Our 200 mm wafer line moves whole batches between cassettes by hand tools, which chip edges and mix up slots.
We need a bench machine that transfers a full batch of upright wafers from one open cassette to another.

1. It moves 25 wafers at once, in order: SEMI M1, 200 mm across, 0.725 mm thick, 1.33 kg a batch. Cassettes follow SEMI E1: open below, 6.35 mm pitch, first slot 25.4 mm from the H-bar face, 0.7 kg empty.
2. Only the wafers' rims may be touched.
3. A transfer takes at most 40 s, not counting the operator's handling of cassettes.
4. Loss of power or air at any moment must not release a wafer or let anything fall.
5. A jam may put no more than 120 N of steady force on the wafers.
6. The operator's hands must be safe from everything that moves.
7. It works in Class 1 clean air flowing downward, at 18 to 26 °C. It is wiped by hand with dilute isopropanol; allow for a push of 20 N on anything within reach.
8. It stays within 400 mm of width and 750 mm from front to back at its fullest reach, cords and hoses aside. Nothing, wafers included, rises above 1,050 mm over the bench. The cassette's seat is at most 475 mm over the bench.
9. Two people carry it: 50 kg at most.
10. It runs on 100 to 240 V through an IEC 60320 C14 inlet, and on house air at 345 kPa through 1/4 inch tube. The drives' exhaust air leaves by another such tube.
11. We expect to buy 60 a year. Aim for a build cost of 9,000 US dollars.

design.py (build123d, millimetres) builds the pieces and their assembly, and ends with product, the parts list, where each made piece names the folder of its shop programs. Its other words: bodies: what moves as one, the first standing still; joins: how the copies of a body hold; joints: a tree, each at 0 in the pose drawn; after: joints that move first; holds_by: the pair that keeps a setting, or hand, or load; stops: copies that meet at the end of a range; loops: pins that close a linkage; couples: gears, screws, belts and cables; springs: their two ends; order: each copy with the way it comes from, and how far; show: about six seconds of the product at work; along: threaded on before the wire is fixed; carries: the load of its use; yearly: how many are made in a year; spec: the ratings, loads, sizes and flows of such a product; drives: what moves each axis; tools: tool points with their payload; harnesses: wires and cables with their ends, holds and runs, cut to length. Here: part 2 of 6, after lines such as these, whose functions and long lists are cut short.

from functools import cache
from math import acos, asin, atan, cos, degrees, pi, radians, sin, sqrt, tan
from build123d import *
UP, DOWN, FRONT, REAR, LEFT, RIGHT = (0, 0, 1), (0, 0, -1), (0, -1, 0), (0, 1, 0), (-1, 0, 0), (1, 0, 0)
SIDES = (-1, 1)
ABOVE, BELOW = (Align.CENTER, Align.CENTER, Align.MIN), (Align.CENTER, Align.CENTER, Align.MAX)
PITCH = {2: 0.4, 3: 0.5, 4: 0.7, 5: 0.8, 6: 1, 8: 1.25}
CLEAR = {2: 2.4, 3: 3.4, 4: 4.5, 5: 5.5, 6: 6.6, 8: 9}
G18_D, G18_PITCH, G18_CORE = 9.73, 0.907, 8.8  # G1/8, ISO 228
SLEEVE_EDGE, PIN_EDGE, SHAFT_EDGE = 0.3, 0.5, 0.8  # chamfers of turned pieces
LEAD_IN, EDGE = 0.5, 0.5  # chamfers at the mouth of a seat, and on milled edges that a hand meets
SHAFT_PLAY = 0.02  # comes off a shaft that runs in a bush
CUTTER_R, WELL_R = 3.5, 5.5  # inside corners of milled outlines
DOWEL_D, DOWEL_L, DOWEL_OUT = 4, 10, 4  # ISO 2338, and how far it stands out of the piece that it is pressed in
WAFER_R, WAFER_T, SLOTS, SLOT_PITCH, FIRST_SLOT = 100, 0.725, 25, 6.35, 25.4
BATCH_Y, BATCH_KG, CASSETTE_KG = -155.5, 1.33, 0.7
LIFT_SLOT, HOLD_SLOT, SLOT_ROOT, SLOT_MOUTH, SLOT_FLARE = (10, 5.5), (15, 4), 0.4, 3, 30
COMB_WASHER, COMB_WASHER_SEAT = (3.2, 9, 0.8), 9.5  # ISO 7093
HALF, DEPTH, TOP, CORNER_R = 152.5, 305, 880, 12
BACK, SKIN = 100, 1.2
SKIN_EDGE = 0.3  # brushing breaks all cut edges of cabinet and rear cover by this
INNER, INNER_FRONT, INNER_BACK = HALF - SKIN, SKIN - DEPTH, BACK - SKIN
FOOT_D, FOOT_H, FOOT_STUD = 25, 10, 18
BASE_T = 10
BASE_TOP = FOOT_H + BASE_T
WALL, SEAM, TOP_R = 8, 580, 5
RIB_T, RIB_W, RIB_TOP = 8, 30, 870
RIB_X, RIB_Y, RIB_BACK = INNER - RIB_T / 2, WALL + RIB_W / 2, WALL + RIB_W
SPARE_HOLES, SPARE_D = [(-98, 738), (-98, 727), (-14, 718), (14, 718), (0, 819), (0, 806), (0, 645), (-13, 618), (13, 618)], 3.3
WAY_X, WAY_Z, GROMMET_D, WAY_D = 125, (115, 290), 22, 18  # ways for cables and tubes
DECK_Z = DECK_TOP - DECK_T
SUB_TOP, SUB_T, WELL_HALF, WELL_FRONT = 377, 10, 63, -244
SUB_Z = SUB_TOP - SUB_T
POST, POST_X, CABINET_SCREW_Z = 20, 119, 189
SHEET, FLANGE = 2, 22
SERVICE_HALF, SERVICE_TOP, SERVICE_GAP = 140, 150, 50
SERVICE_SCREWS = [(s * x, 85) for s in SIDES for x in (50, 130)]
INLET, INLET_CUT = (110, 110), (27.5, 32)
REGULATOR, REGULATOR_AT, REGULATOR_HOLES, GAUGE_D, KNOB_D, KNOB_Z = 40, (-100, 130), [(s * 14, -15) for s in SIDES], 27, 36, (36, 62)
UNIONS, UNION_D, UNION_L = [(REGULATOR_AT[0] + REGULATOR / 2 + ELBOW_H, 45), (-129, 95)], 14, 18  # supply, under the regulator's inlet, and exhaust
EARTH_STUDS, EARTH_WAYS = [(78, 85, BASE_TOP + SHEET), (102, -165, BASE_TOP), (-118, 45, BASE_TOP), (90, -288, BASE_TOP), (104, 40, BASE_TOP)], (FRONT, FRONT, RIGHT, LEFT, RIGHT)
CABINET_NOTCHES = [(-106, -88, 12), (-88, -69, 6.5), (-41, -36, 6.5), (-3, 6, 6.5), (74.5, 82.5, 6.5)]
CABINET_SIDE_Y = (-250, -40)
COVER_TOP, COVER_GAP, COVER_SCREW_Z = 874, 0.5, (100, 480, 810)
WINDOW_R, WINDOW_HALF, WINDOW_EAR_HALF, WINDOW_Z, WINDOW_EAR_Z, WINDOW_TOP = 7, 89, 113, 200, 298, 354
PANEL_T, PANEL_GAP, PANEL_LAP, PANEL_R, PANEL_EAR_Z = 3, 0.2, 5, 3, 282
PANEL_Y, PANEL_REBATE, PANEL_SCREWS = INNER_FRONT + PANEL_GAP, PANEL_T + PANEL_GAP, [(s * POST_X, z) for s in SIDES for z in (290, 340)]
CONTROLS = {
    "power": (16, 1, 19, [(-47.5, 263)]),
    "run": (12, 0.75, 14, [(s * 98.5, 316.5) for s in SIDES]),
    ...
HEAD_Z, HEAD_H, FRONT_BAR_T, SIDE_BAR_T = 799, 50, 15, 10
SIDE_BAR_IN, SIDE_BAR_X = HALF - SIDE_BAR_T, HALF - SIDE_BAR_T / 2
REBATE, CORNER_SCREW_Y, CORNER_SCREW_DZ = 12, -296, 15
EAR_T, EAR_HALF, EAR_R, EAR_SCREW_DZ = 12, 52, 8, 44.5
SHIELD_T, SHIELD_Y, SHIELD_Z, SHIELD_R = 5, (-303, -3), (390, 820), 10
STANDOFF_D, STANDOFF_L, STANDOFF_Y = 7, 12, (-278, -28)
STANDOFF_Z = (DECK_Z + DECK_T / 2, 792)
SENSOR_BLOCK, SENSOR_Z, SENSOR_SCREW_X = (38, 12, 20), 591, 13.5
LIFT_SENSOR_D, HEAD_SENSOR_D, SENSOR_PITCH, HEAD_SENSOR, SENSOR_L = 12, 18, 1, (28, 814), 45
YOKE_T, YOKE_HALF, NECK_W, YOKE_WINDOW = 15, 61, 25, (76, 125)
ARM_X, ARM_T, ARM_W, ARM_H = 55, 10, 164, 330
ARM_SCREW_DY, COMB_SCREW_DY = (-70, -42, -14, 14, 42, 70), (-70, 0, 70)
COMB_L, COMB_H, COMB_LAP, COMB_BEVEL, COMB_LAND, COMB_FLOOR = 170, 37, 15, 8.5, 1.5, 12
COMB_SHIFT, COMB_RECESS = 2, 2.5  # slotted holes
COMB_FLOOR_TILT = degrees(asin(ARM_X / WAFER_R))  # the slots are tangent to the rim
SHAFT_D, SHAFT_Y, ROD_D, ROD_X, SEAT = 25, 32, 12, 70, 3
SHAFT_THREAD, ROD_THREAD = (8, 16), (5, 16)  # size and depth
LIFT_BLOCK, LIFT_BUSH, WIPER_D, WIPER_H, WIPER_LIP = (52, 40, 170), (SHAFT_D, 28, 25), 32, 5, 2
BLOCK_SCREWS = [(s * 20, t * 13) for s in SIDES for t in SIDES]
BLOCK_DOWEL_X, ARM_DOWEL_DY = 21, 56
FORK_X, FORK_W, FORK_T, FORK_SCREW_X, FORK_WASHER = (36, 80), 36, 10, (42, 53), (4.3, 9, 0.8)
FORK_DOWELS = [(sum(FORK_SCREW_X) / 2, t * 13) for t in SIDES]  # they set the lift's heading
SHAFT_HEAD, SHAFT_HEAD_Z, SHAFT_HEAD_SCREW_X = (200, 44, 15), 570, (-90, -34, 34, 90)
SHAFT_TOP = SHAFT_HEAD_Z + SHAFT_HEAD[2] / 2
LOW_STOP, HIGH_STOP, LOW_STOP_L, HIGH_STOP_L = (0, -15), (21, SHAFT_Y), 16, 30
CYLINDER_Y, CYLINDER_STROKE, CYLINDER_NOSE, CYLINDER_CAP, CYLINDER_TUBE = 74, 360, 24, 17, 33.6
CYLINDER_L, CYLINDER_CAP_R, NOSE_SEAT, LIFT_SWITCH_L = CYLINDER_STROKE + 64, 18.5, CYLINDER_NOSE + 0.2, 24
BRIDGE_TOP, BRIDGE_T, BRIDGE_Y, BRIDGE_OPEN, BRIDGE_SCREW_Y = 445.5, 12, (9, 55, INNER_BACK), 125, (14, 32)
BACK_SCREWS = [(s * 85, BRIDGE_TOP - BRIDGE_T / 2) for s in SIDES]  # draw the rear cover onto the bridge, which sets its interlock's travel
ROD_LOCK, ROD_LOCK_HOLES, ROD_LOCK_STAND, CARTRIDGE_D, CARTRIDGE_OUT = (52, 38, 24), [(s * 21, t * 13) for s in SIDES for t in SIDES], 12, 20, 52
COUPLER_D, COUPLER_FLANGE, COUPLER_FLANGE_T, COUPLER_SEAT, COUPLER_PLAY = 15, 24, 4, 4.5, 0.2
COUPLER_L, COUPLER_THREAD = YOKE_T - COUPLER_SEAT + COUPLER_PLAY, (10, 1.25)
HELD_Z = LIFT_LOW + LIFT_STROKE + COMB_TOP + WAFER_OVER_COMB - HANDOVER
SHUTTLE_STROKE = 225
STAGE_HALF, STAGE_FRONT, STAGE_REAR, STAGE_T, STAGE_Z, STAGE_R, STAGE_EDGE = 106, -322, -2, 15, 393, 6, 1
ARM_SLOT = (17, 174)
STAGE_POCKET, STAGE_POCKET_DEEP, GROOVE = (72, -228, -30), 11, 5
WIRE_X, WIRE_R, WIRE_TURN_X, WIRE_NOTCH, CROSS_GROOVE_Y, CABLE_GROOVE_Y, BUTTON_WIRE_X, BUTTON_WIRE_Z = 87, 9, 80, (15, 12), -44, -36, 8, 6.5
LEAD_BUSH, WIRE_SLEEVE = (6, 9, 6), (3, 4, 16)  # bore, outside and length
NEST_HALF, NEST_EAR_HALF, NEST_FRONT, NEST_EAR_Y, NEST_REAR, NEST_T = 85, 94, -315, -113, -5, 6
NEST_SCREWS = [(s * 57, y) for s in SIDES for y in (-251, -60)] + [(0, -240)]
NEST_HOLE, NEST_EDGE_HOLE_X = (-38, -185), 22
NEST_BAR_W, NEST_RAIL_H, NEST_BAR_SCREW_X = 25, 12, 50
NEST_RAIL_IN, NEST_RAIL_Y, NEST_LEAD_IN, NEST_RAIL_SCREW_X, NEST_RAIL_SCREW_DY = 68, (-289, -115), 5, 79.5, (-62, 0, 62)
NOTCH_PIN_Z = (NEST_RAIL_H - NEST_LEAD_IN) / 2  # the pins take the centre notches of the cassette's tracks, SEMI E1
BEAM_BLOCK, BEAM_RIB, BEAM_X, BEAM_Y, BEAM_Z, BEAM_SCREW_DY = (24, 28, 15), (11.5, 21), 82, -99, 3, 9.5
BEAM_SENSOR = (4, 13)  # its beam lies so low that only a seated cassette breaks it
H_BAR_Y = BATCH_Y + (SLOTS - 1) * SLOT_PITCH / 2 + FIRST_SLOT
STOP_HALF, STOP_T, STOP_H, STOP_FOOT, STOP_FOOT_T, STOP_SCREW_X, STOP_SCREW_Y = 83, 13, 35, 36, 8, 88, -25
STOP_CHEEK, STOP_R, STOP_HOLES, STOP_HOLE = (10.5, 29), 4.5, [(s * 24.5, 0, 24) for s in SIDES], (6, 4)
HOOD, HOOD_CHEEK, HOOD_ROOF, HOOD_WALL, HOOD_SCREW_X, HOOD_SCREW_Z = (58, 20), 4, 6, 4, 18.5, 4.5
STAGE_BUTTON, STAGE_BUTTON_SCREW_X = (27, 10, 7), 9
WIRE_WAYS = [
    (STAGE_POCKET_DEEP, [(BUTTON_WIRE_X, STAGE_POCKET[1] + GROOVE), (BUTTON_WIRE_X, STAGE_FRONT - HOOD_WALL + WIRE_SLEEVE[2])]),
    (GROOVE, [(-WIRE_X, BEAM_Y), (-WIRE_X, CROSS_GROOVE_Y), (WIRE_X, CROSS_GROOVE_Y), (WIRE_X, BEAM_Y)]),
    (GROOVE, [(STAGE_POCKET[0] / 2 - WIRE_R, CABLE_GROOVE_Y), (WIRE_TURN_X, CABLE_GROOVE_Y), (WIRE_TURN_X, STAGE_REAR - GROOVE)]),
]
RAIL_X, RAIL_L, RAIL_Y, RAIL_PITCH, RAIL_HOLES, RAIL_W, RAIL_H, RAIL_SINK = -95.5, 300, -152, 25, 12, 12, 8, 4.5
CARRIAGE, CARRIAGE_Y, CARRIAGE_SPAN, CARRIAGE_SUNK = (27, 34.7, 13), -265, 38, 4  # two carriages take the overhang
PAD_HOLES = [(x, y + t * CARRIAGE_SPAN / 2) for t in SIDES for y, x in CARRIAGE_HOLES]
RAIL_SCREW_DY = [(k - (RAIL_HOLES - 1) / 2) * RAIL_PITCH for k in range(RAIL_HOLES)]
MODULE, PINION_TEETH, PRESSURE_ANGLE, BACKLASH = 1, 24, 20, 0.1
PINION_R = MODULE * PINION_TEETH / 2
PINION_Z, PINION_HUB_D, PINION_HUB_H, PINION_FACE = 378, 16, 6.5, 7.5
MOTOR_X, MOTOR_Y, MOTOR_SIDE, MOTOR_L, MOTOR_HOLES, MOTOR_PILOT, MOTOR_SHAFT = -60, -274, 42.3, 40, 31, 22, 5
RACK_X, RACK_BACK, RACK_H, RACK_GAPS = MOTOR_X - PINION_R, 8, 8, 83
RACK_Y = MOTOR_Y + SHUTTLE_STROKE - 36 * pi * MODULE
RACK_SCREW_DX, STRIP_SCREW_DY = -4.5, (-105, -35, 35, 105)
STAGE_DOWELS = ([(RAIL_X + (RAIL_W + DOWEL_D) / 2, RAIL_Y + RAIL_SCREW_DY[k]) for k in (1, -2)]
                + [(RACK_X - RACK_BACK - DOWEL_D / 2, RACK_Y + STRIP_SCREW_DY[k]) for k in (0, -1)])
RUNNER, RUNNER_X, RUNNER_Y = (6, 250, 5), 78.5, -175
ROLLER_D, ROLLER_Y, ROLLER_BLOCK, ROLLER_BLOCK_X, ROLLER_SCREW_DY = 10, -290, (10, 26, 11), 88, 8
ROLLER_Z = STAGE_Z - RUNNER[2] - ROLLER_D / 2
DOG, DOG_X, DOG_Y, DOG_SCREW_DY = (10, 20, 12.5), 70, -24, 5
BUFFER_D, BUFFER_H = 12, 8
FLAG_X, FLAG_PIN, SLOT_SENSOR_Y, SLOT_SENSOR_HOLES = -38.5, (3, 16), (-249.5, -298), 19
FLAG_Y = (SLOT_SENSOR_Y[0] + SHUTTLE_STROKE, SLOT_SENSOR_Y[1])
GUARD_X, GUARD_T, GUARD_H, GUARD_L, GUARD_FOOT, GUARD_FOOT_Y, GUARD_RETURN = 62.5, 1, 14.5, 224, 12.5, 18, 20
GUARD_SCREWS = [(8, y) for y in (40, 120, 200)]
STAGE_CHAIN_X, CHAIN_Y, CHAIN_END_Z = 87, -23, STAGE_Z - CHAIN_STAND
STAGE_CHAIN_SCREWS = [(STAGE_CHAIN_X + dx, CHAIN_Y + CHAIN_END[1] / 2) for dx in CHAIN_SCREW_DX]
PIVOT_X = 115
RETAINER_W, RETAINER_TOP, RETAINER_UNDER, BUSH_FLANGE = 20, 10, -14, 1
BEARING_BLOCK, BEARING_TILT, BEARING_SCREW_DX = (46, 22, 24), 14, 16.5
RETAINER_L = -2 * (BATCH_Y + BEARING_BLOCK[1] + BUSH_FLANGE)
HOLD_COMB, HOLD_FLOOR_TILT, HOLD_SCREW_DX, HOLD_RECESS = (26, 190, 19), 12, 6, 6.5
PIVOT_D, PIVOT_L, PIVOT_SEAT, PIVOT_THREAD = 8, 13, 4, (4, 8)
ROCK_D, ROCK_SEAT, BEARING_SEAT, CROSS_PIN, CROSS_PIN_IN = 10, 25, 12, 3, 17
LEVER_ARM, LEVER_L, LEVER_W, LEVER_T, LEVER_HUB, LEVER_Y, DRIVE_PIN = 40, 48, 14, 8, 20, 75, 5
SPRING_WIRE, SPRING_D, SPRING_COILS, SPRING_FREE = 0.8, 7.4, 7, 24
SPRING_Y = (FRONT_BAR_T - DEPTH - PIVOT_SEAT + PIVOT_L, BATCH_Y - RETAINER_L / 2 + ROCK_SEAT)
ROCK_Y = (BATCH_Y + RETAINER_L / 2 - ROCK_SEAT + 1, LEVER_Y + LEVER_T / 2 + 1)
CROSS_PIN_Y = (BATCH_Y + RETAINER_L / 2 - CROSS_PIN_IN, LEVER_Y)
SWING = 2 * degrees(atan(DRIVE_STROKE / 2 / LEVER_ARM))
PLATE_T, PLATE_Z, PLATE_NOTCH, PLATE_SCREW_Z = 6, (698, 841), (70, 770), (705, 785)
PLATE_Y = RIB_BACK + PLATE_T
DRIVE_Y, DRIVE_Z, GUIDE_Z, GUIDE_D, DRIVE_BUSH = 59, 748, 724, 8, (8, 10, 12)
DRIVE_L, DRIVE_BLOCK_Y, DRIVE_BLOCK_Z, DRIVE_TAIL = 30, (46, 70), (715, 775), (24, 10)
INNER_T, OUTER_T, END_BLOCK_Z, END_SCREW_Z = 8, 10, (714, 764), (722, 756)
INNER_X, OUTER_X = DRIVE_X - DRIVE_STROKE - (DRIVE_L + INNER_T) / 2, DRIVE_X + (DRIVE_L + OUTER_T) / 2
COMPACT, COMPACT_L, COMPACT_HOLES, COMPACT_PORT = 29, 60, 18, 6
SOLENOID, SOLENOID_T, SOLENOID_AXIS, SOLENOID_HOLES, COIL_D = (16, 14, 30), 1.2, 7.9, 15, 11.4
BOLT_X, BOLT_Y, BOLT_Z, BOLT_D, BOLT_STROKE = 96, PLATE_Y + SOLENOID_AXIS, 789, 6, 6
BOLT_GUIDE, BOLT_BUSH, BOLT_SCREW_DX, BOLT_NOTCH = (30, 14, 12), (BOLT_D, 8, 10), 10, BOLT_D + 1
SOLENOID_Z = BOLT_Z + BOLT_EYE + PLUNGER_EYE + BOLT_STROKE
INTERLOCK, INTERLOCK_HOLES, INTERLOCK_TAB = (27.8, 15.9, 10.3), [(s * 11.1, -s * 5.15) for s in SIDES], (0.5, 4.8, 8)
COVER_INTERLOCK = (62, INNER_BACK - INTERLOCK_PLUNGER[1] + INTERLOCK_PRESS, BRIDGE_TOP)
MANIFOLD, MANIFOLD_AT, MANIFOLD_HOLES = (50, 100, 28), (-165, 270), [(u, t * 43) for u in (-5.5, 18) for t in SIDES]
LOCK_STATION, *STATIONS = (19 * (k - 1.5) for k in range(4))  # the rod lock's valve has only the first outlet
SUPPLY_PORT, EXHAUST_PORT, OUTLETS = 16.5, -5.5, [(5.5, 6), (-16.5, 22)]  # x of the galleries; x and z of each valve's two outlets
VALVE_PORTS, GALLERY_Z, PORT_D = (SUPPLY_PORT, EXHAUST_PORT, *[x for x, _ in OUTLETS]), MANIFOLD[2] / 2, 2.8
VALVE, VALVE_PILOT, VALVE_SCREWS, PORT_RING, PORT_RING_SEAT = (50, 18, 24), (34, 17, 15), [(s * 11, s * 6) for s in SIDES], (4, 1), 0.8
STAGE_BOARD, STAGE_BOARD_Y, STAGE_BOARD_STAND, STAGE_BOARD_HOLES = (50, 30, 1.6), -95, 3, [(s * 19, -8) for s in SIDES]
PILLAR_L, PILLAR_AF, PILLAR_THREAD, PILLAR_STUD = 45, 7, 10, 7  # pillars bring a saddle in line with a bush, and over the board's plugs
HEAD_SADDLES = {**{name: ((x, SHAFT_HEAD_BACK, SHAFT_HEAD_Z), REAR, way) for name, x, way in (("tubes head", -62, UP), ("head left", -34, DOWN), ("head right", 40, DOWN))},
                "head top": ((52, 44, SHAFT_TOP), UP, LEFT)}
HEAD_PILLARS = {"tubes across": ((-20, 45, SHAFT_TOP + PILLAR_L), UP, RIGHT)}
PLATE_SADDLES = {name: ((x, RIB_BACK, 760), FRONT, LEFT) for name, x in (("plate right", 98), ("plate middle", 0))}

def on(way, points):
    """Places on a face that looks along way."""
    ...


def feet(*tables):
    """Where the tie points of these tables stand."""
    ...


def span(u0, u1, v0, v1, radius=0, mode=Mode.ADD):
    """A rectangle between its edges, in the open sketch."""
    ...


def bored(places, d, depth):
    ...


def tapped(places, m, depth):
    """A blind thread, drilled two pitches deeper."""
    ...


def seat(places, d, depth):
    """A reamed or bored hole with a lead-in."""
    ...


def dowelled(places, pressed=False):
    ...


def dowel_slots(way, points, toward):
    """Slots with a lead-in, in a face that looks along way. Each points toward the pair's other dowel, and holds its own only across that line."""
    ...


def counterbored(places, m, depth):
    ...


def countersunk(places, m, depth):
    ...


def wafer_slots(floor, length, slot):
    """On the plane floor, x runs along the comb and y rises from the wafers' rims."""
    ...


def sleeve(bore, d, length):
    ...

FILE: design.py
def make_right_comb_guard():
    t = GUARD_T
    with BuildPart() as guard:
        with BuildSketch():  # the wall, with its return across the comb's end
            span(-2 * GUARD_RETURN, t, -t, 2 * GUARD_L, 2 * t)
            span(-3 * GUARD_RETURN, 0, 0, 3 * GUARD_L, t, Mode.SUBTRACT)
            span(-GUARD_RETURN, t, -t, GUARD_FOOT_Y, mode=Mode.INTERSECT)
        extrude(amount=GUARD_H)
        with BuildSketch(Plane.XZ.offset(-GUARD_L)):  # and with its foot
            span(0, 2 * GUARD_FOOT, 0, 2 * GUARD_H, 2 * t)
            span(t, 3 * GUARD_FOOT, t, 3 * GUARD_H, t, Mode.SUBTRACT)
            span(0, GUARD_FOOT, 0, GUARD_H, mode=Mode.INTERSECT)
        extrude(amount=GUARD_L - GUARD_FOOT_Y)
        with BuildSketch(Plane.YZ):  # the bend's relief
            with Locations((GUARD_FOOT_Y - t, 0)):
                SlotOverall(8 * t, 2 * t, rotation=90)
        extrude(amount=t, mode=Mode.SUBTRACT)
        bored(on(DOWN, GUARD_SCREWS), CLEAR[3], t)
    return guard.part


def make_left_comb_guard():
    return mirror(make_right_comb_guard(), Plane.YZ)


def make_manifold():
    (wide, long, high), stations = MANIFOLD, [LOCK_STATION, *STATIONS]
    with BuildPart() as manifold:
        Box(*MANIFOLD, align=ABOVE)
        supply, exhaust = (on(FRONT, [(x, -long / 2, GALLERY_Z)]) for x in (SUPPLY_PORT, EXHAUST_PORT))
        bored(supply, G18_CORE, long)
        bored(exhaust, G18_CORE, long / 2 + max(STATIONS) + PORT_D)
        bored(supply + exhaust + on(REAR, [(SUPPLY_PORT, long / 2, GALLERY_Z)]), G18_D, 9)
        bored(on(UP, [(x, y, high) for x in (SUPPLY_PORT, EXHAUST_PORT) for y in stations]), PORT_D, high - GALLERY_Z)
        for (x, z), served in zip(OUTLETS, (stations, STATIONS)):  # the deeper one passes under the exhaust gallery
            mouths = on(LEFT, [(-wide / 2, y, z) for y in served])
            bored(mouths, 5, 6)
            bored(mouths, 5 - PITCH[5], wide / 2 + x + PORT_D)
            bored(on(UP, [(x, y, high) for y in served]), PORT_D, high - z)
        tapped(on(UP, [(u, y + v, high) for y in stations for u, v in VALVE_SCREWS]), 3, 7.5)
        tapped(on(DOWN, [(-u, v) for u, v in MANIFOLD_HOLES]), 4, 8)
    return manifold.part


def make_service_panel():
    height = SERVICE_TOP - BASE_TOP
    with BuildPart() as panel:
        with BuildSketch(Plane.YZ):
            span(-2 * FLANGE, 0, 0, 2 * height, 2 * SHEET)
            span(-3 * FLANGE, -SHEET, SHEET, 3 * height, SHEET, Mode.SUBTRACT)
            span(-FLANGE, 0, 0, height, mode=Mode.INTERSECT)
        extrude(amount=SERVICE_HALF, both=True)
        Box(SERVICE_GAP, 2 * FLANGE, 8 * SHEET, mode=Mode.SUBTRACT)  # clears the yoke's tail
        bored(on(DOWN, [(x, y - INNER_BACK) for x, y in SERVICE_SCREWS + [EARTH_STUDS[0][:2]]]), CLEAR[4], SHEET)
        bored(on(REAR, [(x, 0, z - BASE_TOP) for x, z in UNIONS]), UNION_D + 0.2, SHEET)
        with Locations((REGULATOR_AT[0], 0, REGULATOR_AT[1] - BASE_TOP)):
            bored(on(REAR, [(0, 0)]), GAUGE_D + 1, SHEET)
            bored(on(REAR, [(x, 0, z) for x, z in REGULATOR_HOLES]), CLEAR[4], SHEET)
        with BuildSketch(Plane.XZ):  # IEC 60320 C14 inlet
            with Locations((INLET[0], INLET[1] - BASE_TOP)):
                RectangleRounded(*INLET_CUT, 1)
        extrude(amount=SHEET, mode=Mode.SUBTRACT)
    return panel.part


# Covers and guards


def deburred(skin):
    """The sheet with both rims of each cut broken."""
    with BuildPart() as sheet:
        add(skin)
        cuts = sheet.faces().filter_by(lambda face: face.area < SKIN * sum(edge.length for edge in face.edges()) / 2)
        rims = {edge for face in sheet.faces() - cuts for edge in face.edges()}
        chamfer([edge for face in cuts for edge in face.edges() if edge in rims], SKIN_EDGE)
    return sheet.part


def cabinet_as_cut():
    height = DECK_Z - FOOT_H
    with BuildPart() as cabinet:
        with BuildSketch():
            RectangleRounded(2 * HALF, 2 * DEPTH, CORNER_R)
            RectangleRounded(2 * INNER, -2 * INNER_FRONT, CORNER_R - SKIN, mode=Mode.SUBTRACT)
            span(-HALF, HALF, 0, DEPTH, mode=Mode.SUBTRACT)
        extrude(amount=height)
        with BuildSketch(Plane.XZ.offset(DEPTH)):
            for half, z in ((WINDOW_HALF, WINDOW_Z), (WINDOW_EAR_HALF, WINDOW_EAR_Z)):  # the panel's window
                span(-half, half, z - FOOT_H, WINDOW_TOP - FOOT_H, WINDOW_R)
            for x0, x1, deep in CABINET_NOTCHES:  # ways for what hangs under the stage
                span(x0, x1, height - deep, height)
        extrude(amount=-SKIN, mode=Mode.SUBTRACT)
        bored(on(FRONT, [(s * POST_X, -DEPTH, CABINET_SCREW_Z - FOOT_H) for s in SIDES]), CLEAR[4], SKIN)
        bored(on(RIGHT, [(HALF, y, z) for y in CABINET_SIDE_Y for z in (BASE_T / 2, SUB_Z + SUB_T / 2 - FOOT_H)]), CLEAR[3], 2 * HALF)
    return cabinet.part


def make_cabinet():
    return deburred(cabinet_as_cut())


def make_control_panel():
    with BuildPart() as panel:
        with BuildSketch(Plane.XZ) as outline:
            for half, z in ((WINDOW_HALF + PANEL_LAP, -PANEL_LAP), (POST_X + POST / 2, PANEL_EAR_Z - WINDOW_Z)):
                span(-half, half, z, WINDOW_TOP + PANEL_LAP - WINDOW_Z)
            fillet(outline.vertices(), PANEL_R)
        extrude(amount=-PANEL_T)
        for barrel, _, _, places in CONTROLS.values():
            bored(on(FRONT, [(x, 0, z - WINDOW_Z) for x, z in places]), barrel + 0.2, PANEL_T)
        countersunk(on(FRONT, [(x, 0, z - WINDOW_Z) for x, z in PANEL_SCREWS]), 3, PANEL_T)
    return panel.part


def rear_cover_as_cut():
    height, deep, relief = COVER_TOP - FOOT_H, BACK - WALL, 3 * SKIN
    with BuildPart() as cover:
        with BuildSketch():  # back and sides
            span(-HALF, HALF, -2 * deep, 0, 2 * SKIN)
            span(-INNER, INNER, -3 * deep, -SKIN, SKIN, Mode.SUBTRACT)
            span(-HALF, HALF, -deep, 0, mode=Mode.INTERSECT)
        extrude(amount=height)
        with Locations((0, 0, height)):
            Box(2 * HALF, 2 * relief, 2 * relief, mode=Mode.SUBTRACT)
        with BuildSketch(Plane.YZ):  # the top, folded from the back
            span(-2 * deep, 0, 0, height, 2 * SKIN)
            span(-3 * deep, -SKIN, -SKIN, height - SKIN, SKIN, Mode.SUBTRACT)
            span(-deep, 0, height - 2 * relief, height, mode=Mode.INTERSECT)
        extrude(amount=HALF - relief, both=True)
        with BuildSketch(Plane.XY.offset(height)):
            span(COVER_GAP - INNER, INNER - COVER_GAP, -deep, -relief)
        extrude(amount=-SKIN)
        bored(on(RIGHT, [(HALF, RIB_Y - BACK, z - FOOT_H) for z in COVER_SCREW_Z]), CLEAR[3], 2 * HALF)
        with BuildSketch(Plane.XZ):
            with Locations((INLET[0], INLET[1] - FOOT_H)):
                RectangleRounded(INLET_CUT[0] + 10, INLET_CUT[1] + 10, 3)
            with Locations(*[(x, z - FOOT_H) for x, z in BACK_SCREWS]):
                Circle(2.5)
            with Locations(*[(x, z - FOOT_H) for x, z in UNIONS]):
                Circle(UNION_D / 2 + 4)
            with Locations((REGULATOR_AT[0], REGULATOR_AT[1] - FOOT_H)):  # the gauge is read and the knob turned through these
                span(-REGULATOR / 2, REGULATOR / 2, -REGULATOR / 2 - 2, GAUGE_D / 2 + 2.5, 3)
                span(-KNOB_D / 2, KNOB_D / 2, *KNOB_Z, 3)
        extrude(amount=SKIN, mode=Mode.SUBTRACT)
    return cover.part


def make_rear_cover():
    return deburred(rear_cover_as_cut())


def make_front_bar():
    with BuildPart() as bar:
        with BuildSketch():
            span(-HALF, HALF, 0, FRONT_BAR_T - REBATE)
            span(-SIDE_BAR_IN, SIDE_BAR_IN, 0, FRONT_BAR_T)
        extrude(amount=HEAD_H / 2, both=True)
        countersunk(on(FRONT, [(s * PIVOT_X, 0, 0) for s in SIDES]), 4, FRONT_BAR_T)
        seat(on(REAR, [(s * PIVOT_X, FRONT_BAR_T, 0) for s in SIDES]), PIVOT_D, PIVOT_SEAT)
        for s in SIDES:
            tapped(on((s, 0, 0), [(s * SIDE_BAR_IN, CORNER_SCREW_Y + DEPTH, t * CORNER_SCREW_DZ) for t in SIDES]), 4, 12)
    return bar.part


def make_right_side_bar():
    with BuildPart() as bar:
        with BuildSketch(Plane.YZ) as outline:
            span(FRONT_BAR_T - REBATE - DEPTH, 0, -HEAD_H / 2, HEAD_H / 2)
            span(-EAR_T, 0, -EAR_HALF, EAR_HALF)
            fillet(outline.vertices().group_by(Axis.X)[1].sort_by(Axis.Y)[1:3], EAR_R)
        extrude(amount=SIDE_BAR_T / 2, both=True)
        bored(on(REAR, [(RIB_X - SIDE_BAR_X, 0, t * EAR_SCREW_DZ) for t in SIDES]), CLEAR[4], EAR_T)
        countersunk(on(RIGHT, [(SIDE_BAR_T / 2, CORNER_SCREW_Y, t * CORNER_SCREW_DZ) for t in SIDES]), 4, SIDE_BAR_T)
        bored(on(RIGHT, [(SIDE_BAR_T / 2, y, STANDOFF_Z[1] - HEAD_Z) for y in STANDOFF_Y]), 3, SIDE_BAR_T)
    return bar.part


def make_left_side_bar():
    return mirror(make_right_side_bar(), Plane.YZ)


def make_shield():
    with BuildPart() as shield:
        with BuildSketch(Plane.YZ):
            span(*SHIELD_Y, 0, SHIELD_Z[1] - SHIELD_Z[0], SHIELD_R)
            with Locations(*[(y, z - SHIELD_Z[0]) for y in STANDOFF_Y for z in STANDOFF_Z]):
                Circle(2, mode=Mode.SUBTRACT)
        extrude(amount=SHIELD_T / 2, both=True)
    return shield.part


def make_standoff():
    return sleeve(CLEAR[3], STANDOFF_D, STANDOFF_L)


def make_sensor_block():
    wide, deep, high = SENSOR_BLOCK
    with BuildPart() as block:
        with BuildSketch(Plane.XZ):
            RectangleRounded(wide, high, 2)
        extrude(amount=deep)
        bored(on(REAR, [(0, 0)]), LIFT_SENSOR_D, deep)
        counterbored(on(FRONT, [(s * SENSOR_SCREW_X, -deep) for s in SIDES]), 3, deep)
    return block.part


# Lift


def upright_shaft(d, thread):
    with BuildPart() as shaft:
        Cylinder(d / 2, SHAFT_TOP - BASE_TOP + SEAT, align=ABOVE)
        chamfer(shaft.edges().filter_by(GeomType.CIRCLE), SHAFT_EDGE)
        tapped(on(DOWN, [(0, 0)]), *thread)
    return shaft.part


def make_guide_shaft():
    return upright_shaft(SHAFT_D, SHAFT_THREAD)


def make_guide_rod():
    return upright_shaft(ROD_D, ROD_THREAD)


def make_shaft_head():
    wide, deep, high = SHAFT_HEAD
    with BuildPart() as head:
        with BuildSketch() as outline:
            span(-wide / 2, wide / 2, WALL - SHAFT_Y, WALL + deep - SHAFT_Y)
            chamfer(outline.vertices().group_by(Axis.Y)[-1], 20)
        extrude(amount=high / 2, both=True)
        for x, d in ((0, SHAFT_D), (ROD_X, ROD_D)):
            seat(on(DOWN, [(x, 0, -high / 2)]), d, high)
        bored(on(UP, [(HIGH_STOP[0], 0, high / 2)]), 6, high)
        tapped([Pos(0, -SHAFT_Y, -SHAFT_HEAD_Z) * place for place in stacked(HEAD_SADDLES.values()) + stacked(HEAD_PILLARS.values(), -PILLAR_L)], 4, 8)
        tapped(on(FRONT, [(x, WALL - SHAFT_Y) for x in SHAFT_HEAD_SCREW_X]), 4, 10)
    return head.part


def yoke_dowels(z):
    """Those of the lift block and of the arms, which stand down into the yoke, and those that stand up into the fork."""
    arms = [(s * ARM_X, BATCH_Y + t * ARM_DOWEL_DY, z) for s in SIDES for t in SIDES]
    return [(s * BLOCK_DOWEL_X, SHAFT_Y, z) for s in SIDES], arms, [(x, SHAFT_Y + y, z) for x, y in FORK_DOWELS]


def make_yoke():
    wide, neck, tail = YOKE_HALF, NECK_W / 2, COUPLER_FLANGE / 2 + 5
    front, rear = BATCH_Y - ARM_W / 2, BATCH_Y + ARM_W / 2
    with BuildPart() as yoke:
        with BuildSketch() as outline:
            Polygon((-wide, front), (wide, front), (wide, rear), (neck, rear / 2), (-neck, rear / 2), (-wide, rear), align=None)
            span(-neck, neck, rear, SHAFT_Y)
            span(-LIFT_BLOCK[0] / 2, FORK_SCREW_X[1] + 6, SHAFT_Y - LIFT_BLOCK[1] / 2, SHAFT_Y + LIFT_BLOCK[1] / 2)
            span(-tail, tail, SHAFT_Y, CYLINDER_Y + tail)
            fillet(outline.vertices(), CUTTER_R)
            with Locations((0, BATCH_Y)):
                RectangleRounded(*YOKE_WINDOW, 10, mode=Mode.SUBTRACT)
        extrude(amount=YOKE_T)
        bored(on(DOWN, [(0, SHAFT_Y)]), SHAFT_D + 1, YOKE_T)
        seat(on(DOWN, [(0, SHAFT_Y)]), WIPER_D, WIPER_H + WIPER_LIP)
        bored(on(DOWN, [(0, CYLINDER_Y)]), COUPLER_D + 1, YOKE_T)
        bored(on(DOWN, [(0, CYLINDER_Y)]), COUPLER_FLANGE + 2, COUPLER_SEAT)
        counterbored(on(DOWN, [(x, SHAFT_Y + y) for x, y in BLOCK_SCREWS]), 4, YOKE_T)
        counterbored(on(DOWN, [(s * ARM_X, BATCH_Y + dy) for s in SIDES for dy in ARM_SCREW_DY]), 4, YOKE_T)
        bored(on(DOWN, [(x, SHAFT_Y) for x in FORK_SCREW_X]), 4, YOKE_T)
        (left, right), arms, fork = yoke_dowels(YOKE_T)
        dowelled(on(UP, fork), pressed=True)
        dowelled(on(UP, [left, *arms[1::2]]))
        dowel_slots(UP, [right], LEFT)
        dowel_slots(UP, arms[::2], REAR)
    return yoke.part


def make_lift_block():
    with BuildPart() as block:
        Box(*LIFT_BLOCK, align=ABOVE)
        seat(on(UP, [(0, 0, LIFT_BLOCK[2])]), WIPER_D, WIPER_H)
        seat(on(UP, [(0, 0, LIFT_BLOCK[2] - WIPER_H)]) + on(DOWN, [(0, 0)]), *LIFT_BUSH[1:])
        Hole((SHAFT_D + 1) / 2)
        tapped(on(DOWN, BLOCK_SCREWS), 4, 11)
        dowelled(on(DOWN, [(s * BLOCK_DOWEL_X, 0) for s in SIDES]), pressed=True)
    return block.part

def make_fork():  # keeps the lift from turning
    with BuildPart() as fork:
        with BuildSketch():
            span(FORK_X[0] - ROD_X, FORK_X[1] - ROD_X, -FORK_W / 2, FORK_W / 2, 2)
            with Locations((ROD_D - 1, 0)):
                SlotCenterToCenter(2 * ROD_D, ROD_D + 0.06, mode=Mode.SUBTRACT)
        extrude(amount=FORK_T)
        bored(on(DOWN, [(x - ROD_X, 0) for x in FORK_SCREW_X]), CLEAR[4], FORK_T)
        seat(on(DOWN, [(x - ROD_X, y) for x, y in FORK_DOWELS]), DOWEL_D, FORK_T)
    return fork.part


def make_lift_arm():
    with BuildPart() as arm:
        with BuildSketch(Plane.XZ):
            span(-ARM_T / 2, ARM_T / 2, 0, ARM_H)
            span(0, ARM_T / 2, ARM_H - COMB_LAP, ARM_H, mode=Mode.SUBTRACT)
        extrude(amount=ARM_W / 2, both=True)
        bored(on(RIGHT, [(0, dy, ARM_H - COMB_LAP / 2) for dy in COMB_SCREW_DY]), 3, ARM_T / 2)
        tapped(on(DOWN, [(0, dy) for dy in ARM_SCREW_DY]), 4, 11)
        dowelled(on(DOWN, [(0, t * ARM_DOWEL_DY) for t in SIDES]), pressed=True)
    return arm.part


def lift_comb_floor():
    tilt = radians(COMB_FLOOR_TILT)
    return Plane((0, 0, -COMB_FLOOR), x_dir=REAR, z_dir=(cos(tilt), 0, sin(tilt)))


def lift_comb_blank():
    half = ARM_T / 2
    with BuildPart() as comb:
        with BuildSketch(Plane.XZ):
            Polygon((0, -COMB_H), (half, -COMB_H), (half, 0), (half - COMB_LAND, 0), (-half, -COMB_BEVEL),
                    (-half, COMB_LAP - COMB_H), (0, COMB_LAP - COMB_H), align=None)
        extrude(amount=COMB_L / 2, both=True)
        for d, deep in ((CLEAR[3], half), (COMB_WASHER_SEAT, COMB_RECESS)):
            with BuildSketch(Plane.YZ.offset(half)):
                with Locations(*[(dy, COMB_LAP / 2 - COMB_H) for dy in COMB_SCREW_DY]):
                    SlotCenterToCenter(COMB_SHIFT, d)
            extrude(amount=-deep, mode=Mode.SUBTRACT)
    return comb.part


def make_lift_comb():
    with BuildPart() as comb:
        add(lift_comb_blank())
        wafer_slots(lift_comb_floor(), 2 * ARM_T, LIFT_SLOT)
    return comb.part


def make_cylinder_bridge():
    half = RIB_X - RIB_T / 2
    ends, middle, rear = (y - CYLINDER_Y for y in BRIDGE_Y)
    with BuildPart() as bridge:
        with BuildSketch():
            span(-half, half, ends, rear)
            span(-BRIDGE_OPEN, BRIDGE_OPEN, 2 * ends, middle, 10, Mode.SUBTRACT)
        extrude(amount=-BRIDGE_T)
        seat(on(UP, [(0, 0)]), NOSE_SEAT, BRIDGE_T)
        bored(on(UP, ROD_LOCK_HOLES), 4, BRIDGE_T)
        bored(on(UP, [(s * WAY_X, 0) for s in SIDES]), GROMMET_D, BRIDGE_T)
        bored(on(UP, [(COVER_INTERLOCK[0] + u, COVER_INTERLOCK[1] + v - CYLINDER_Y) for u, v in INTERLOCK_HOLES]), 3, BRIDGE_T)
        tapped(on(REAR, [(x, rear, z - BRIDGE_TOP) for x, z in BACK_SCREWS]), 4, 8.5)
        for s in SIDES:
            tapped(on((s, 0, 0), [(s * half, y - CYLINDER_Y, -BRIDGE_T / 2) for y in BRIDGE_SCREW_Y]), 4, 10)
    return bridge.part


def make_rod_coupler():  # floats in the yoke
    with BuildPart() as coupler:
        Cylinder(COUPLER_FLANGE / 2, COUPLER_FLANGE_T, align=BELOW)
        Cylinder(COUPLER_D / 2, COUPLER_L, align=ABOVE)
        rims = coupler.edges().filter_by(GeomType.CIRCLE).sort_by(Axis.Z)
        chamfer([rims[0], rims[-1]], PIN_EDGE)
        Hole(COUPLER_THREAD[0] / 2)
        bored(on(UP, [(s * 9.5, 0) for s in SIDES]), 2.5, COUPLER_FLANGE_T)  # for a pin spanner
    return coupler.part


# Stage and nest


def arm_slots(depth):
    """Where the arms rise: slots with the stage in, notches in its rear edge with the stage out."""
    with BuildSketch() as slots:
        with Locations(*[(s * ARM_X, BATCH_Y + out) for s in SIDES for out in (0, SHUTTLE_STROKE)]):
            RectangleRounded(*ARM_SLOT, CUTTER_R)  # round corners
    extrude(slots.sketch, amount=depth, mode=Mode.SUBTRACT)


def strip_screws():
    return [(RACK_X + RACK_SCREW_DX, RACK_Y + dy) for dy in STRIP_SCREW_DY] + [(RUNNER_X, RUNNER_Y + dy) for dy in STRIP_SCREW_DY]


def wire_way(corners):
    with BuildLine(mode=Mode.PRIVATE) as middle:
        if len(corners) > 2:
            FilletPolyline(*corners, radius=WIRE_R)
        else:
            Line(*corners)
    return middle.wire()


def stage_pocket():
    wide, front, rear = STAGE_POCKET
    with BuildSketch(Plane.XY.offset(STAGE_T), mode=Mode.PRIVATE) as pocket:
        span(-wide / 2, wide / 2, front, rear, 8)
    return pocket.sketch


def make_stage_plate():
    def top(points):
        return on(UP, [(x, y, STAGE_T) for x, y in points])

    with BuildPart() as stage:
        with BuildSketch() as outline:
            span(-STAGE_HALF, STAGE_HALF, STAGE_FRONT, STAGE_REAR)
            fillet(outline.vertices().group_by(Axis.Y)[0], STAGE_R)
            with Locations(((WIRE_TURN_X + STAGE_CHAIN_X) / 2, STAGE_REAR)):  # where the cable turns under
                RectangleRounded(WIRE_NOTCH[0], 2 * WIRE_NOTCH[1], CUTTER_R, mode=Mode.SUBTRACT)
        extrude(amount=STAGE_T)
        arm_slots(STAGE_T)
        chamfer(stage.faces().sort_by(Axis.Z)[-1].outer_wire().edges(), STAGE_EDGE)
        extrude(stage_pocket(), amount=-STAGE_POCKET_DEEP, mode=Mode.SUBTRACT)  # board pocket and wire ways under the nest
        for deep, corners in WIRE_WAYS:
            with BuildSketch(Plane.XY.offset(STAGE_T)):
                make_face(wire_way(corners).offset_2d(GROOVE / 2).edges())
            extrude(amount=-deep, mode=Mode.SUBTRACT)
        bored(on(FRONT, [(BUTTON_WIRE_X, STAGE_FRONT, BUTTON_WIRE_Z)]), *WIRE_SLEEVE[1:])
        bored(on(DOWN, [(x, STAGE_BOARD_Y + y) for x, y in STAGE_BOARD_HOLES]), 3, STAGE_T)
        tapped(on(DOWN, STAGE_CHAIN_SCREWS), 3, 8)
        bored(top(NEST_SCREWS), 3, STAGE_T)
        bored(top([(s * STOP_SCREW_X, STOP_SCREW_Y) for s in SIDES]), 5, STAGE_T)
        counterbored(top(strip_screws()), 3, STAGE_T)
        tapped(on(DOWN, [(RAIL_X, RAIL_Y + dy) for dy in RAIL_SCREW_DY] + [(DOG_X, DOG_Y + t * DOG_SCREW_DY) for t in SIDES]), 3, 8)
        bored(on(DOWN, [(FLAG_X, y) for y in FLAG_Y]), FLAG_PIN[0], FLAG_PIN[1] / 2 + 1)
        dowelled(on(DOWN, STAGE_DOWELS), pressed=True)
        tapped(on(FRONT, [(s * HOOD_SCREW_X, STAGE_FRONT, HOOD_SCREW_Z) for s in SIDES]), 3, 8)
    return stage.part


def nest_screws():
    rails = [(s * NEST_RAIL_SCREW_X, sum(NEST_RAIL_Y) / 2 + dy) for s in SIDES for dy in NEST_RAIL_SCREW_DY]
    blocks = [(s * WIRE_X, BEAM_Y + t * BEAM_SCREW_DY) for s in SIDES for t in SIDES]
    return rails, blocks


def make_nest_plate():
    with BuildPart() as nest:
        with BuildSketch() as outline:
            span(-NEST_HALF, NEST_HALF, NEST_FRONT, NEST_REAR)
            span(-NEST_EAR_HALF, NEST_EAR_HALF, NEST_EAR_Y, NEST_REAR)
            fillet(outline.vertices().group_by(Axis.Y)[1].sort_by(Axis.X)[1:3], CUTTER_R)
        extrude(amount=NEST_T)
        arm_slots(NEST_T)
        countersunk(on(UP, [(x, y, NEST_T) for x, y in NEST_SCREWS]), 3, NEST_T)
        countersunk(on(DOWN, [(s * NEST_BAR_SCREW_X, NEST_FRONT + NEST_BAR_W / 2) for s in SIDES]), 3, NEST_T)
        for points in nest_screws():
            bored(on(DOWN, points), 3, NEST_T)
        bored(on(DOWN, [(s * WIRE_X, BEAM_Y) for s in SIDES]), LEAD_BUSH[1], NEST_T)  # for the sensors' leads
        bored(on(DOWN, [NEST_HOLE]), 4, NEST_T)
        bored(on(FRONT, [(NEST_EDGE_HOLE_X, NEST_FRONT, NEST_T / 2)]), SPARE_D, 5)
        bored(on(DOWN, [(s * STOP_SCREW_X, STOP_SCREW_Y) for s in SIDES]), CLEAR[5], NEST_T)
    return nest.part


def make_nest_bar():
    with BuildPart() as bar:
        Box(2 * NEST_HALF, NEST_BAR_W, NEST_RAIL_H, align=ABOVE)
        chamfer(bar.edges().group_by(Axis.Z)[-1], EDGE)
        tapped(on(DOWN, [(s * NEST_BAR_SCREW_X, 0) for s in SIDES]), 3, 7.5)
        bored(on(FRONT, [(0, -NEST_BAR_W / 2, NEST_RAIL_H - 3.5)]), SPARE_D, 5)
    return bar.part


def make_nest_rail():
    wide = NEST_HALF - NEST_RAIL_IN
    with BuildPart() as rail:
        with BuildSketch(Plane.XZ) as section:
            span(0, wide, 0, NEST_RAIL_H)
            chamfer(section.vertices().group_by(Axis.Y)[-1].sort_by(Axis.X)[0], NEST_LEAD_IN)
        extrude(amount=(NEST_RAIL_Y[1] - NEST_RAIL_Y[0]) / 2, both=True)
        counterbored(on(UP, [(NEST_RAIL_SCREW_X - NEST_RAIL_IN, dy, NEST_RAIL_H) for dy in NEST_RAIL_SCREW_DY]), 3, NEST_RAIL_H)
        dowelled(on(LEFT, [(0, t * (BATCH_Y - sum(NEST_RAIL_Y) / 2), NOTCH_PIN_Z) for t in SIDES]), pressed=True)  # one for each hand
    return rail.part


def make_beam_block():
    wide, long, high = BEAM_BLOCK
    with BuildPart() as block:
        with BuildSketch(Plane.XZ) as section:
            span(-wide / 2, wide / 2, 0, high)
            span(-wide / 2, BEAM_RIB[0] - wide / 2, 0, BEAM_RIB[1])
            chamfer(section.vertices().group_by(Axis.Y)[-1].sort_by(Axis.X)[0], 2)
        extrude(amount=long / 2, both=True)
        counterbored(on(UP, [(WIRE_X - BEAM_X, t * BEAM_SCREW_DY, high) for t in SIDES]), 3, high)
        bored(on(DOWN, [(WIRE_X - BEAM_X, 0)]), 10, 12)  # room for the lead
        bored(on(LEFT, [(-wide / 2, 0, BEAM_Z)]), BEAM_SENSOR[0], BEAM_SENSOR[1] + 2)
    return block.part


def make_cassette_stop():  # the face for the cassette's H-bar end, SEMI E1
    with BuildPart() as stop:
        with BuildSketch() as wall:
            span(-STOP_HALF, STOP_HALF, -STOP_CHEEK[1], STOP_T)
            span(STOP_CHEEK[0] - STOP_HALF, STOP_HALF - STOP_CHEEK[0], -2 * STOP_CHEEK[1], 0, STOP_R, Mode.SUBTRACT)  # round corners
        extrude(amount=STOP_H)
        chamfer(stop.edges().group_by(Axis.Z)[-1], EDGE)
        with BuildSketch() as foot:
            add(wall.sketch)
            span(-NEST_EAR_HALF, NEST_EAR_HALF, 0, STOP_FOOT)
            fillet([corner for corner in foot.vertices() if (round(abs(corner.X)), round(corner.Y)) == (STOP_HALF, 0)], STOP_R)
            with Locations(*[(s * STOP_SCREW_X, STOP_SCREW_Y - H_BAR_Y) for s in SIDES]):
                SlotCenterToCenter(4, CLEAR[5], rotation=90, mode=Mode.SUBTRACT)
        extrude(amount=STOP_FOOT_T)
        bored(on(FRONT, STOP_HOLES), *STOP_HOLE)
    return stop.part


def make_button_hood():
    wide, deep = HOOD
    with BuildPart() as hood:
        with BuildSketch() as outline:
            span(-wide / 2, wide / 2, -deep, 0)
            fillet(outline.vertices().group_by(Axis.Y)[0], 2)
        extrude(amount=STAGE_T - 1)
        with BuildSketch():
            span(HOOD_CHEEK - wide / 2, wide / 2 - HOOD_CHEEK, -2 * deep, -HOOD_WALL, 2.5)
        extrude(amount=STAGE_T - HOOD_ROOF, mode=Mode.SUBTRACT)
        bored(on(REAR, [(s * HOOD_SCREW_X, 0, HOOD_SCREW_Z) for s in SIDES]), CLEAR[3], HOOD_WALL)
        bored(on(REAR, [(BUTTON_WIRE_X, 0, BUTTON_WIRE_Z)]), WIRE_SLEEVE[1], HOOD_WALL)
        bored(on(DOWN, [(s * STAGE_BUTTON_SCREW_X, -HOOD_WALL - STAGE_BUTTON[1] / 2) for s in SIDES]), 2, STAGE_T)
    return hood.part


def rack_blank():  # origin on the pitch line
    half = RACK_GAPS * pi * MODULE / 2 + 1
    with BuildPart() as blank:
        with BuildSketch():
            span(-RACK_BACK, MODULE, -half, half)
        extrude(amount=-RACK_H)
        bored(on(UP, [(RACK_SCREW_DX, dy) for dy in STRIP_SCREW_DY]), 3, RACK_H)
    return blank.part


def make_rack():
    lean, half = tan(radians(PRESSURE_ANGLE)), (pi * MODULE / 2 + BACKLASH) / 2
    root, tip = half - 1.25 * MODULE * lean, half + MODULE * lean
    with BuildPart() as rack:
        add(rack_blank())
        with BuildSketch():
            with GridLocations(1, pi * MODULE, 1, RACK_GAPS):
                Polygon((-1.25 * MODULE, -root), (MODULE, -tip), (MODULE, tip), (-1.25 * MODULE, root), align=None)
        extrude(amount=-RACK_H, mode=Mode.SUBTRACT)
    return rack.part


def make_pinion():
    base, root, tip = PINION_R * cos(radians(PRESSURE_ANGLE)), PINION_R - 1.25 * MODULE, PINION_R + MODULE

    def involute(r):
        return tan(acos(base / r)) - acos(base / r)

    def flank(r, side):
        angle = (pi * MODULE / 2 - BACKLASH) / (2 * PINION_R) + involute(PINION_R) - involute(max(r, base))
        return r * cos(angle), side * r * sin(angle)

    radii = [base + (tip - base) * k / 5 for k in range(6)]
    with BuildSketch() as tooth:
        with BuildLine():
            for side in SIDES:
                Spline(*[flank(r, side) for r in radii])
            ThreePointArc(flank(tip, -1), (tip, 0), flank(tip, 1))
            Polyline(flank(base, -1), flank(root - 1, -1), flank(root - 1, 1), flank(base, 1))
        make_face()
    with BuildPart() as pinion:
        Cylinder(PINION_HUB_D / 2, PINION_HUB_H, align=ABOVE)
        chamfer(pinion.edges().group_by(Axis.Z)[0], SLEEVE_EDGE)
        with BuildSketch(Plane.XY.offset(PINION_HUB_H)):
            Circle(root)
            with PolarLocations(0, PINION_TEETH):
                add(tooth.sketch)
        extrude(amount=PINION_FACE)
        Hole(MOTOR_SHAFT / 2)
        bored(on(REAR, [(0, PINION_HUB_D / 2, PINION_HUB_H / 2)]), 3, PINION_HUB_D / 2)
    return pinion.part


def make_carriage_pad():
    with BuildPart() as pad:
        with BuildSketch():
            RectangleRounded(CARRIAGE[0], CARRIAGE_SPAN + CARRIAGE[1], 2)
        extrude(amount=STAGE_Z - CARRIAGE[2] - SUB_TOP)
        bored(on(DOWN, PAD_HOLES), CLEAR[3], SUB_T)
    return pad.part


def make_runner():
    with BuildPart() as runner:
        Box(*RUNNER, align=BELOW)
        bored(on(UP, [(0, dy) for dy in STRIP_SCREW_DY]), 3, RUNNER[2])
    return runner.part


def make_roller_block():
    with BuildPart() as block:
        Box(*ROLLER_BLOCK, align=ABOVE)
        counterbored(on(UP, [(0, t * ROLLER_SCREW_DY, ROLLER_BLOCK[2]) for t in SIDES]), 3, ROLLER_BLOCK[2])
        bored(on(LEFT, [(-ROLLER_BLOCK[0] / 2, 0, ROLLER_Z - SUB_TOP)]), 3, ROLLER_BLOCK[0])
    return block.part


def make_stage_dog():
    with BuildPart() as dog:
        Box(*DOG, align=BELOW)
        counterbored(on(DOWN, [(0, t * DOG_SCREW_DY, -DOG[2]) for t in SIDES]), 3, DOG[2])
    return dog.part


def make_buffer():
    with BuildPart() as buffer:
        Cylinder(BUFFER_D / 2, BUFFER_H, align=ABOVE)
        chamfer(buffer.edges().filter_by(GeomType.CIRCLE), SLEEVE_EDGE)
        counterbored(on(UP, [(0, 0, BUFFER_H)]), 3, BUFFER_H)
    return buffer.part


# Retainers and their drives


def make_retainer_bar():  # both ends are alike, so that it serves left and right
    end = RETAINER_L / 2
    with BuildPart() as bar:
        with BuildSketch(Plane.XZ) as section:
            span(-RETAINER_W / 2, RETAINER_W / 2, RETAINER_UNDER, RETAINER_TOP)
            chamfer(section.vertices().group_by(Axis.Y)[-1], 2)
        extrude(amount=end, both=True)
        seat(on(FRONT, [(0, -end)]) + on(REAR, [(0, end)]), ROCK_D, ROCK_SEAT)
        bored(on(RIGHT, [(RETAINER_W / 2, t * (end - CROSS_PIN_IN)) for t in SIDES]), CROSS_PIN, RETAINER_W)
        tapped(on(DOWN, [(HOLD_SCREW_DX, dy, RETAINER_UNDER) for dy in COMB_SCREW_DY]), 3, 9)
    return bar.part


def retainer_comb_floor():
    swing, tilt, over = radians(SWING), radians(HOLD_FLOOR_TILT), HELD_Z - HEAD_Z
    middle = Vector(-PIVOT_X * cos(swing) - over * sin(swing), 0, over * cos(swing) - PIVOT_X * sin(swing) - RETAINER_UNDER)
    contact = middle + Vector(cos(tilt), 0, sin(tilt)) * WAFER_R  # where a held wafer's rim lies in its V
    return Plane(contact, x_dir=REAR, z_dir=(-sin(tilt), 0, cos(tilt)))


def retainer_comb_blank():
    wide, long, high = HOLD_COMB
    with BuildPart() as comb:
        Box(wide, long, high, align=BELOW)
        for d, deep in ((CLEAR[3], high), (COMB_WASHER_SEAT, HOLD_RECESS)):
            with BuildSketch(Plane.XY.offset(-high)):
                with Locations(*[(HOLD_SCREW_DX, dy) for dy in COMB_SCREW_DY]):
                    SlotCenterToCenter(COMB_SHIFT, d, rotation=90)
            extrude(amount=deep, mode=Mode.SUBTRACT)
    return comb.part


def make_retainer_comb():
    with BuildPart() as comb:
        add(retainer_comb_blank())
        wafer_slots(retainer_comb_floor(), HOLD_COMB[2], HOLD_SLOT)
    return comb.part


def make_bearing_block():
    wide, deep, high = BEARING_BLOCK
    with BuildPart() as block:
        with BuildSketch(Plane.XZ):
            RectangleRounded(wide, high, 2)
        extrude(amount=deep)
        seat(on(FRONT, [(0, -deep)]), BEARING_SEAT, deep)
        counterbored(on(FRONT, [(s * BEARING_SCREW_DX, -deep) for s in SIDES]), 4, deep)
    return block.part


def make_pivot_pin():
    with BuildPart() as pin:
        Cylinder((PIVOT_D - SHAFT_PLAY) / 2, PIVOT_L, align=ABOVE)
        chamfer(pin.edges().filter_by(GeomType.CIRCLE), PIN_EDGE)
        tapped(on(DOWN, [(0, 0)]), *PIVOT_THREAD)
    return pin.part


def make_retainer_spring():  # as fitted
    with BuildPart() as spring:
        Cylinder(SPRING_D / 2, SPRING_Y[1] - SPRING_Y[0], align=ABOVE)
        Hole(SPRING_D / 2 - SPRING_WIRE)
    return spring.part


def make_retainer_shaft():
    with BuildPart() as shaft:
        Cylinder((ROCK_D - SHAFT_PLAY) / 2, ROCK_Y[1] - ROCK_Y[0], align=ABOVE)
        chamfer(shaft.edges().filter_by(GeomType.CIRCLE), PIN_EDGE)
        bored(on(RIGHT, [(ROCK_D / 2, 0, y - ROCK_Y[0]) for y in CROSS_PIN_Y]), CROSS_PIN, ROCK_D)
    return shaft.part


def make_lever():
    with BuildPart() as lever:
        with BuildSketch(Plane.XZ):
            with Locations(Rot(0, 0, SWING / 2)):
                Circle(LEVER_HUB / 2)
                Polygon((-LEVER_W / 2, -LEVER_L), (LEVER_W / 2, -LEVER_L), (LEVER_HUB / 2, 0), (-LEVER_HUB / 2, 0), align=None)
                with Locations((0, -LEVER_L)):
                    SlotCenterToCenter(2 * (LEVER_L - LEVER_ARM + 1), DRIVE_PIN + 0.06, rotation=90, mode=Mode.SUBTRACT)
            Circle(ROCK_D / 2, mode=Mode.SUBTRACT)
        extrude(amount=LEVER_T / 2, both=True)
        chamfer([face.inner_wires()[0].edge() for face in lever.faces().filter_by(Axis.Y)], LEAD_IN)
        bored(on(RIGHT, [(LEVER_HUB, 0)]), CROSS_PIN, 2 * LEVER_HUB)
    return lever.part


def make_carriage_plate():
    def face(points):
        return on(FRONT, [(s * x, 0, z - DRIVE_Z) for s in SIDES for x, z in points])

    with BuildPart() as plate:
        with BuildSketch(Plane.XZ):
            span(0.3 - INNER, INNER - 0.3, PLATE_Z[0] - DRIVE_Z, PLATE_Z[1] - DRIVE_Z)
            span(-PLATE_NOTCH[0], PLATE_NOTCH[0], PLATE_NOTCH[1] - DRIVE_Z, TOP - DRIVE_Z, 10, Mode.SUBTRACT)
        extrude(amount=-PLATE_T)
        bored(face([(RIB_X, z) for z in PLATE_SCREW_Z]), CLEAR[4], PLATE_T)
        bored(face([(PIVOT_X, HEAD_Z)]), ROCK_D + 2, PLATE_T)
        bored(face([(BOLT_X, SOLENOID_Z + t * SOLENOID_HOLES / 2) for t in SIDES]), CLEAR[3], PLATE_T)
        bored(face([(BOLT_X + t * BOLT_SCREW_DX, BOLT_Z - BOLT_GUIDE[2] / 2) for t in SIDES]), 3, PLATE_T)
        bored(on(FRONT, [(x, 0, z - DRIVE_Z) for x, _, z in feet(PLATE_SADDLES)]), 4, PLATE_T)
        countersunk(face([(x, z) for x in (INNER_X, OUTER_X) for z in END_SCREW_Z]), 4, PLATE_T)
    return plate.part


def end_block(thick, rear):
    """Stands on the carriage plate and holds one end of a drive's shaft; origin on the cylinder's axis."""
    with BuildPart() as block:
        with BuildSketch(Plane.YZ):
            span(PLATE_Y - DRIVE_Y, rear, END_BLOCK_Z[0] - DRIVE_Z, END_BLOCK_Z[1] - DRIVE_Z)
        extrude(amount=thick / 2, both=True)
        for s in SIDES:
            seat(on((s, 0, 0), [(s * thick / 2, 0, GUIDE_Z - DRIVE_Z)]), GUIDE_D, thick)
        tapped(on(FRONT, [(0, PLATE_Y - DRIVE_Y, z - DRIVE_Z) for z in END_SCREW_Z]), 4, 7.5)
    return block.part


def make_inner_block():
    with BuildPart() as block:
        add(end_block(INNER_T, DRIVE_Y - PLATE_Y))
        bored(on(RIGHT, [(INNER_T / 2, 0)]), 10, INNER_T)
        bored(on(RIGHT, [(INNER_T / 2, t * COMPACT_HOLES / 2, t * COMPACT_HOLES / 2) for t in SIDES]), 3, INNER_T)
    return block.part


def make_outer_block():
    rear = DRIVE_BLOCK_Y[1] - DRIVE_Y
    with BuildPart() as block:
        add(end_block(OUTER_T, rear))
        bored(on(REAR, [(0, rear, GUIDE_Z - DRIVE_Z)]), 3, rear)
    return block.part


def make_drive_shaft():
    with BuildPart() as shaft:
        Cylinder((GUIDE_D - SHAFT_PLAY) / 2, OUTER_X - INNER_X + (INNER_T + OUTER_T) / 2, align=ABOVE)
        chamfer(shaft.edges().filter_by(GeomType.CIRCLE), PIN_EDGE)
    return shaft.part
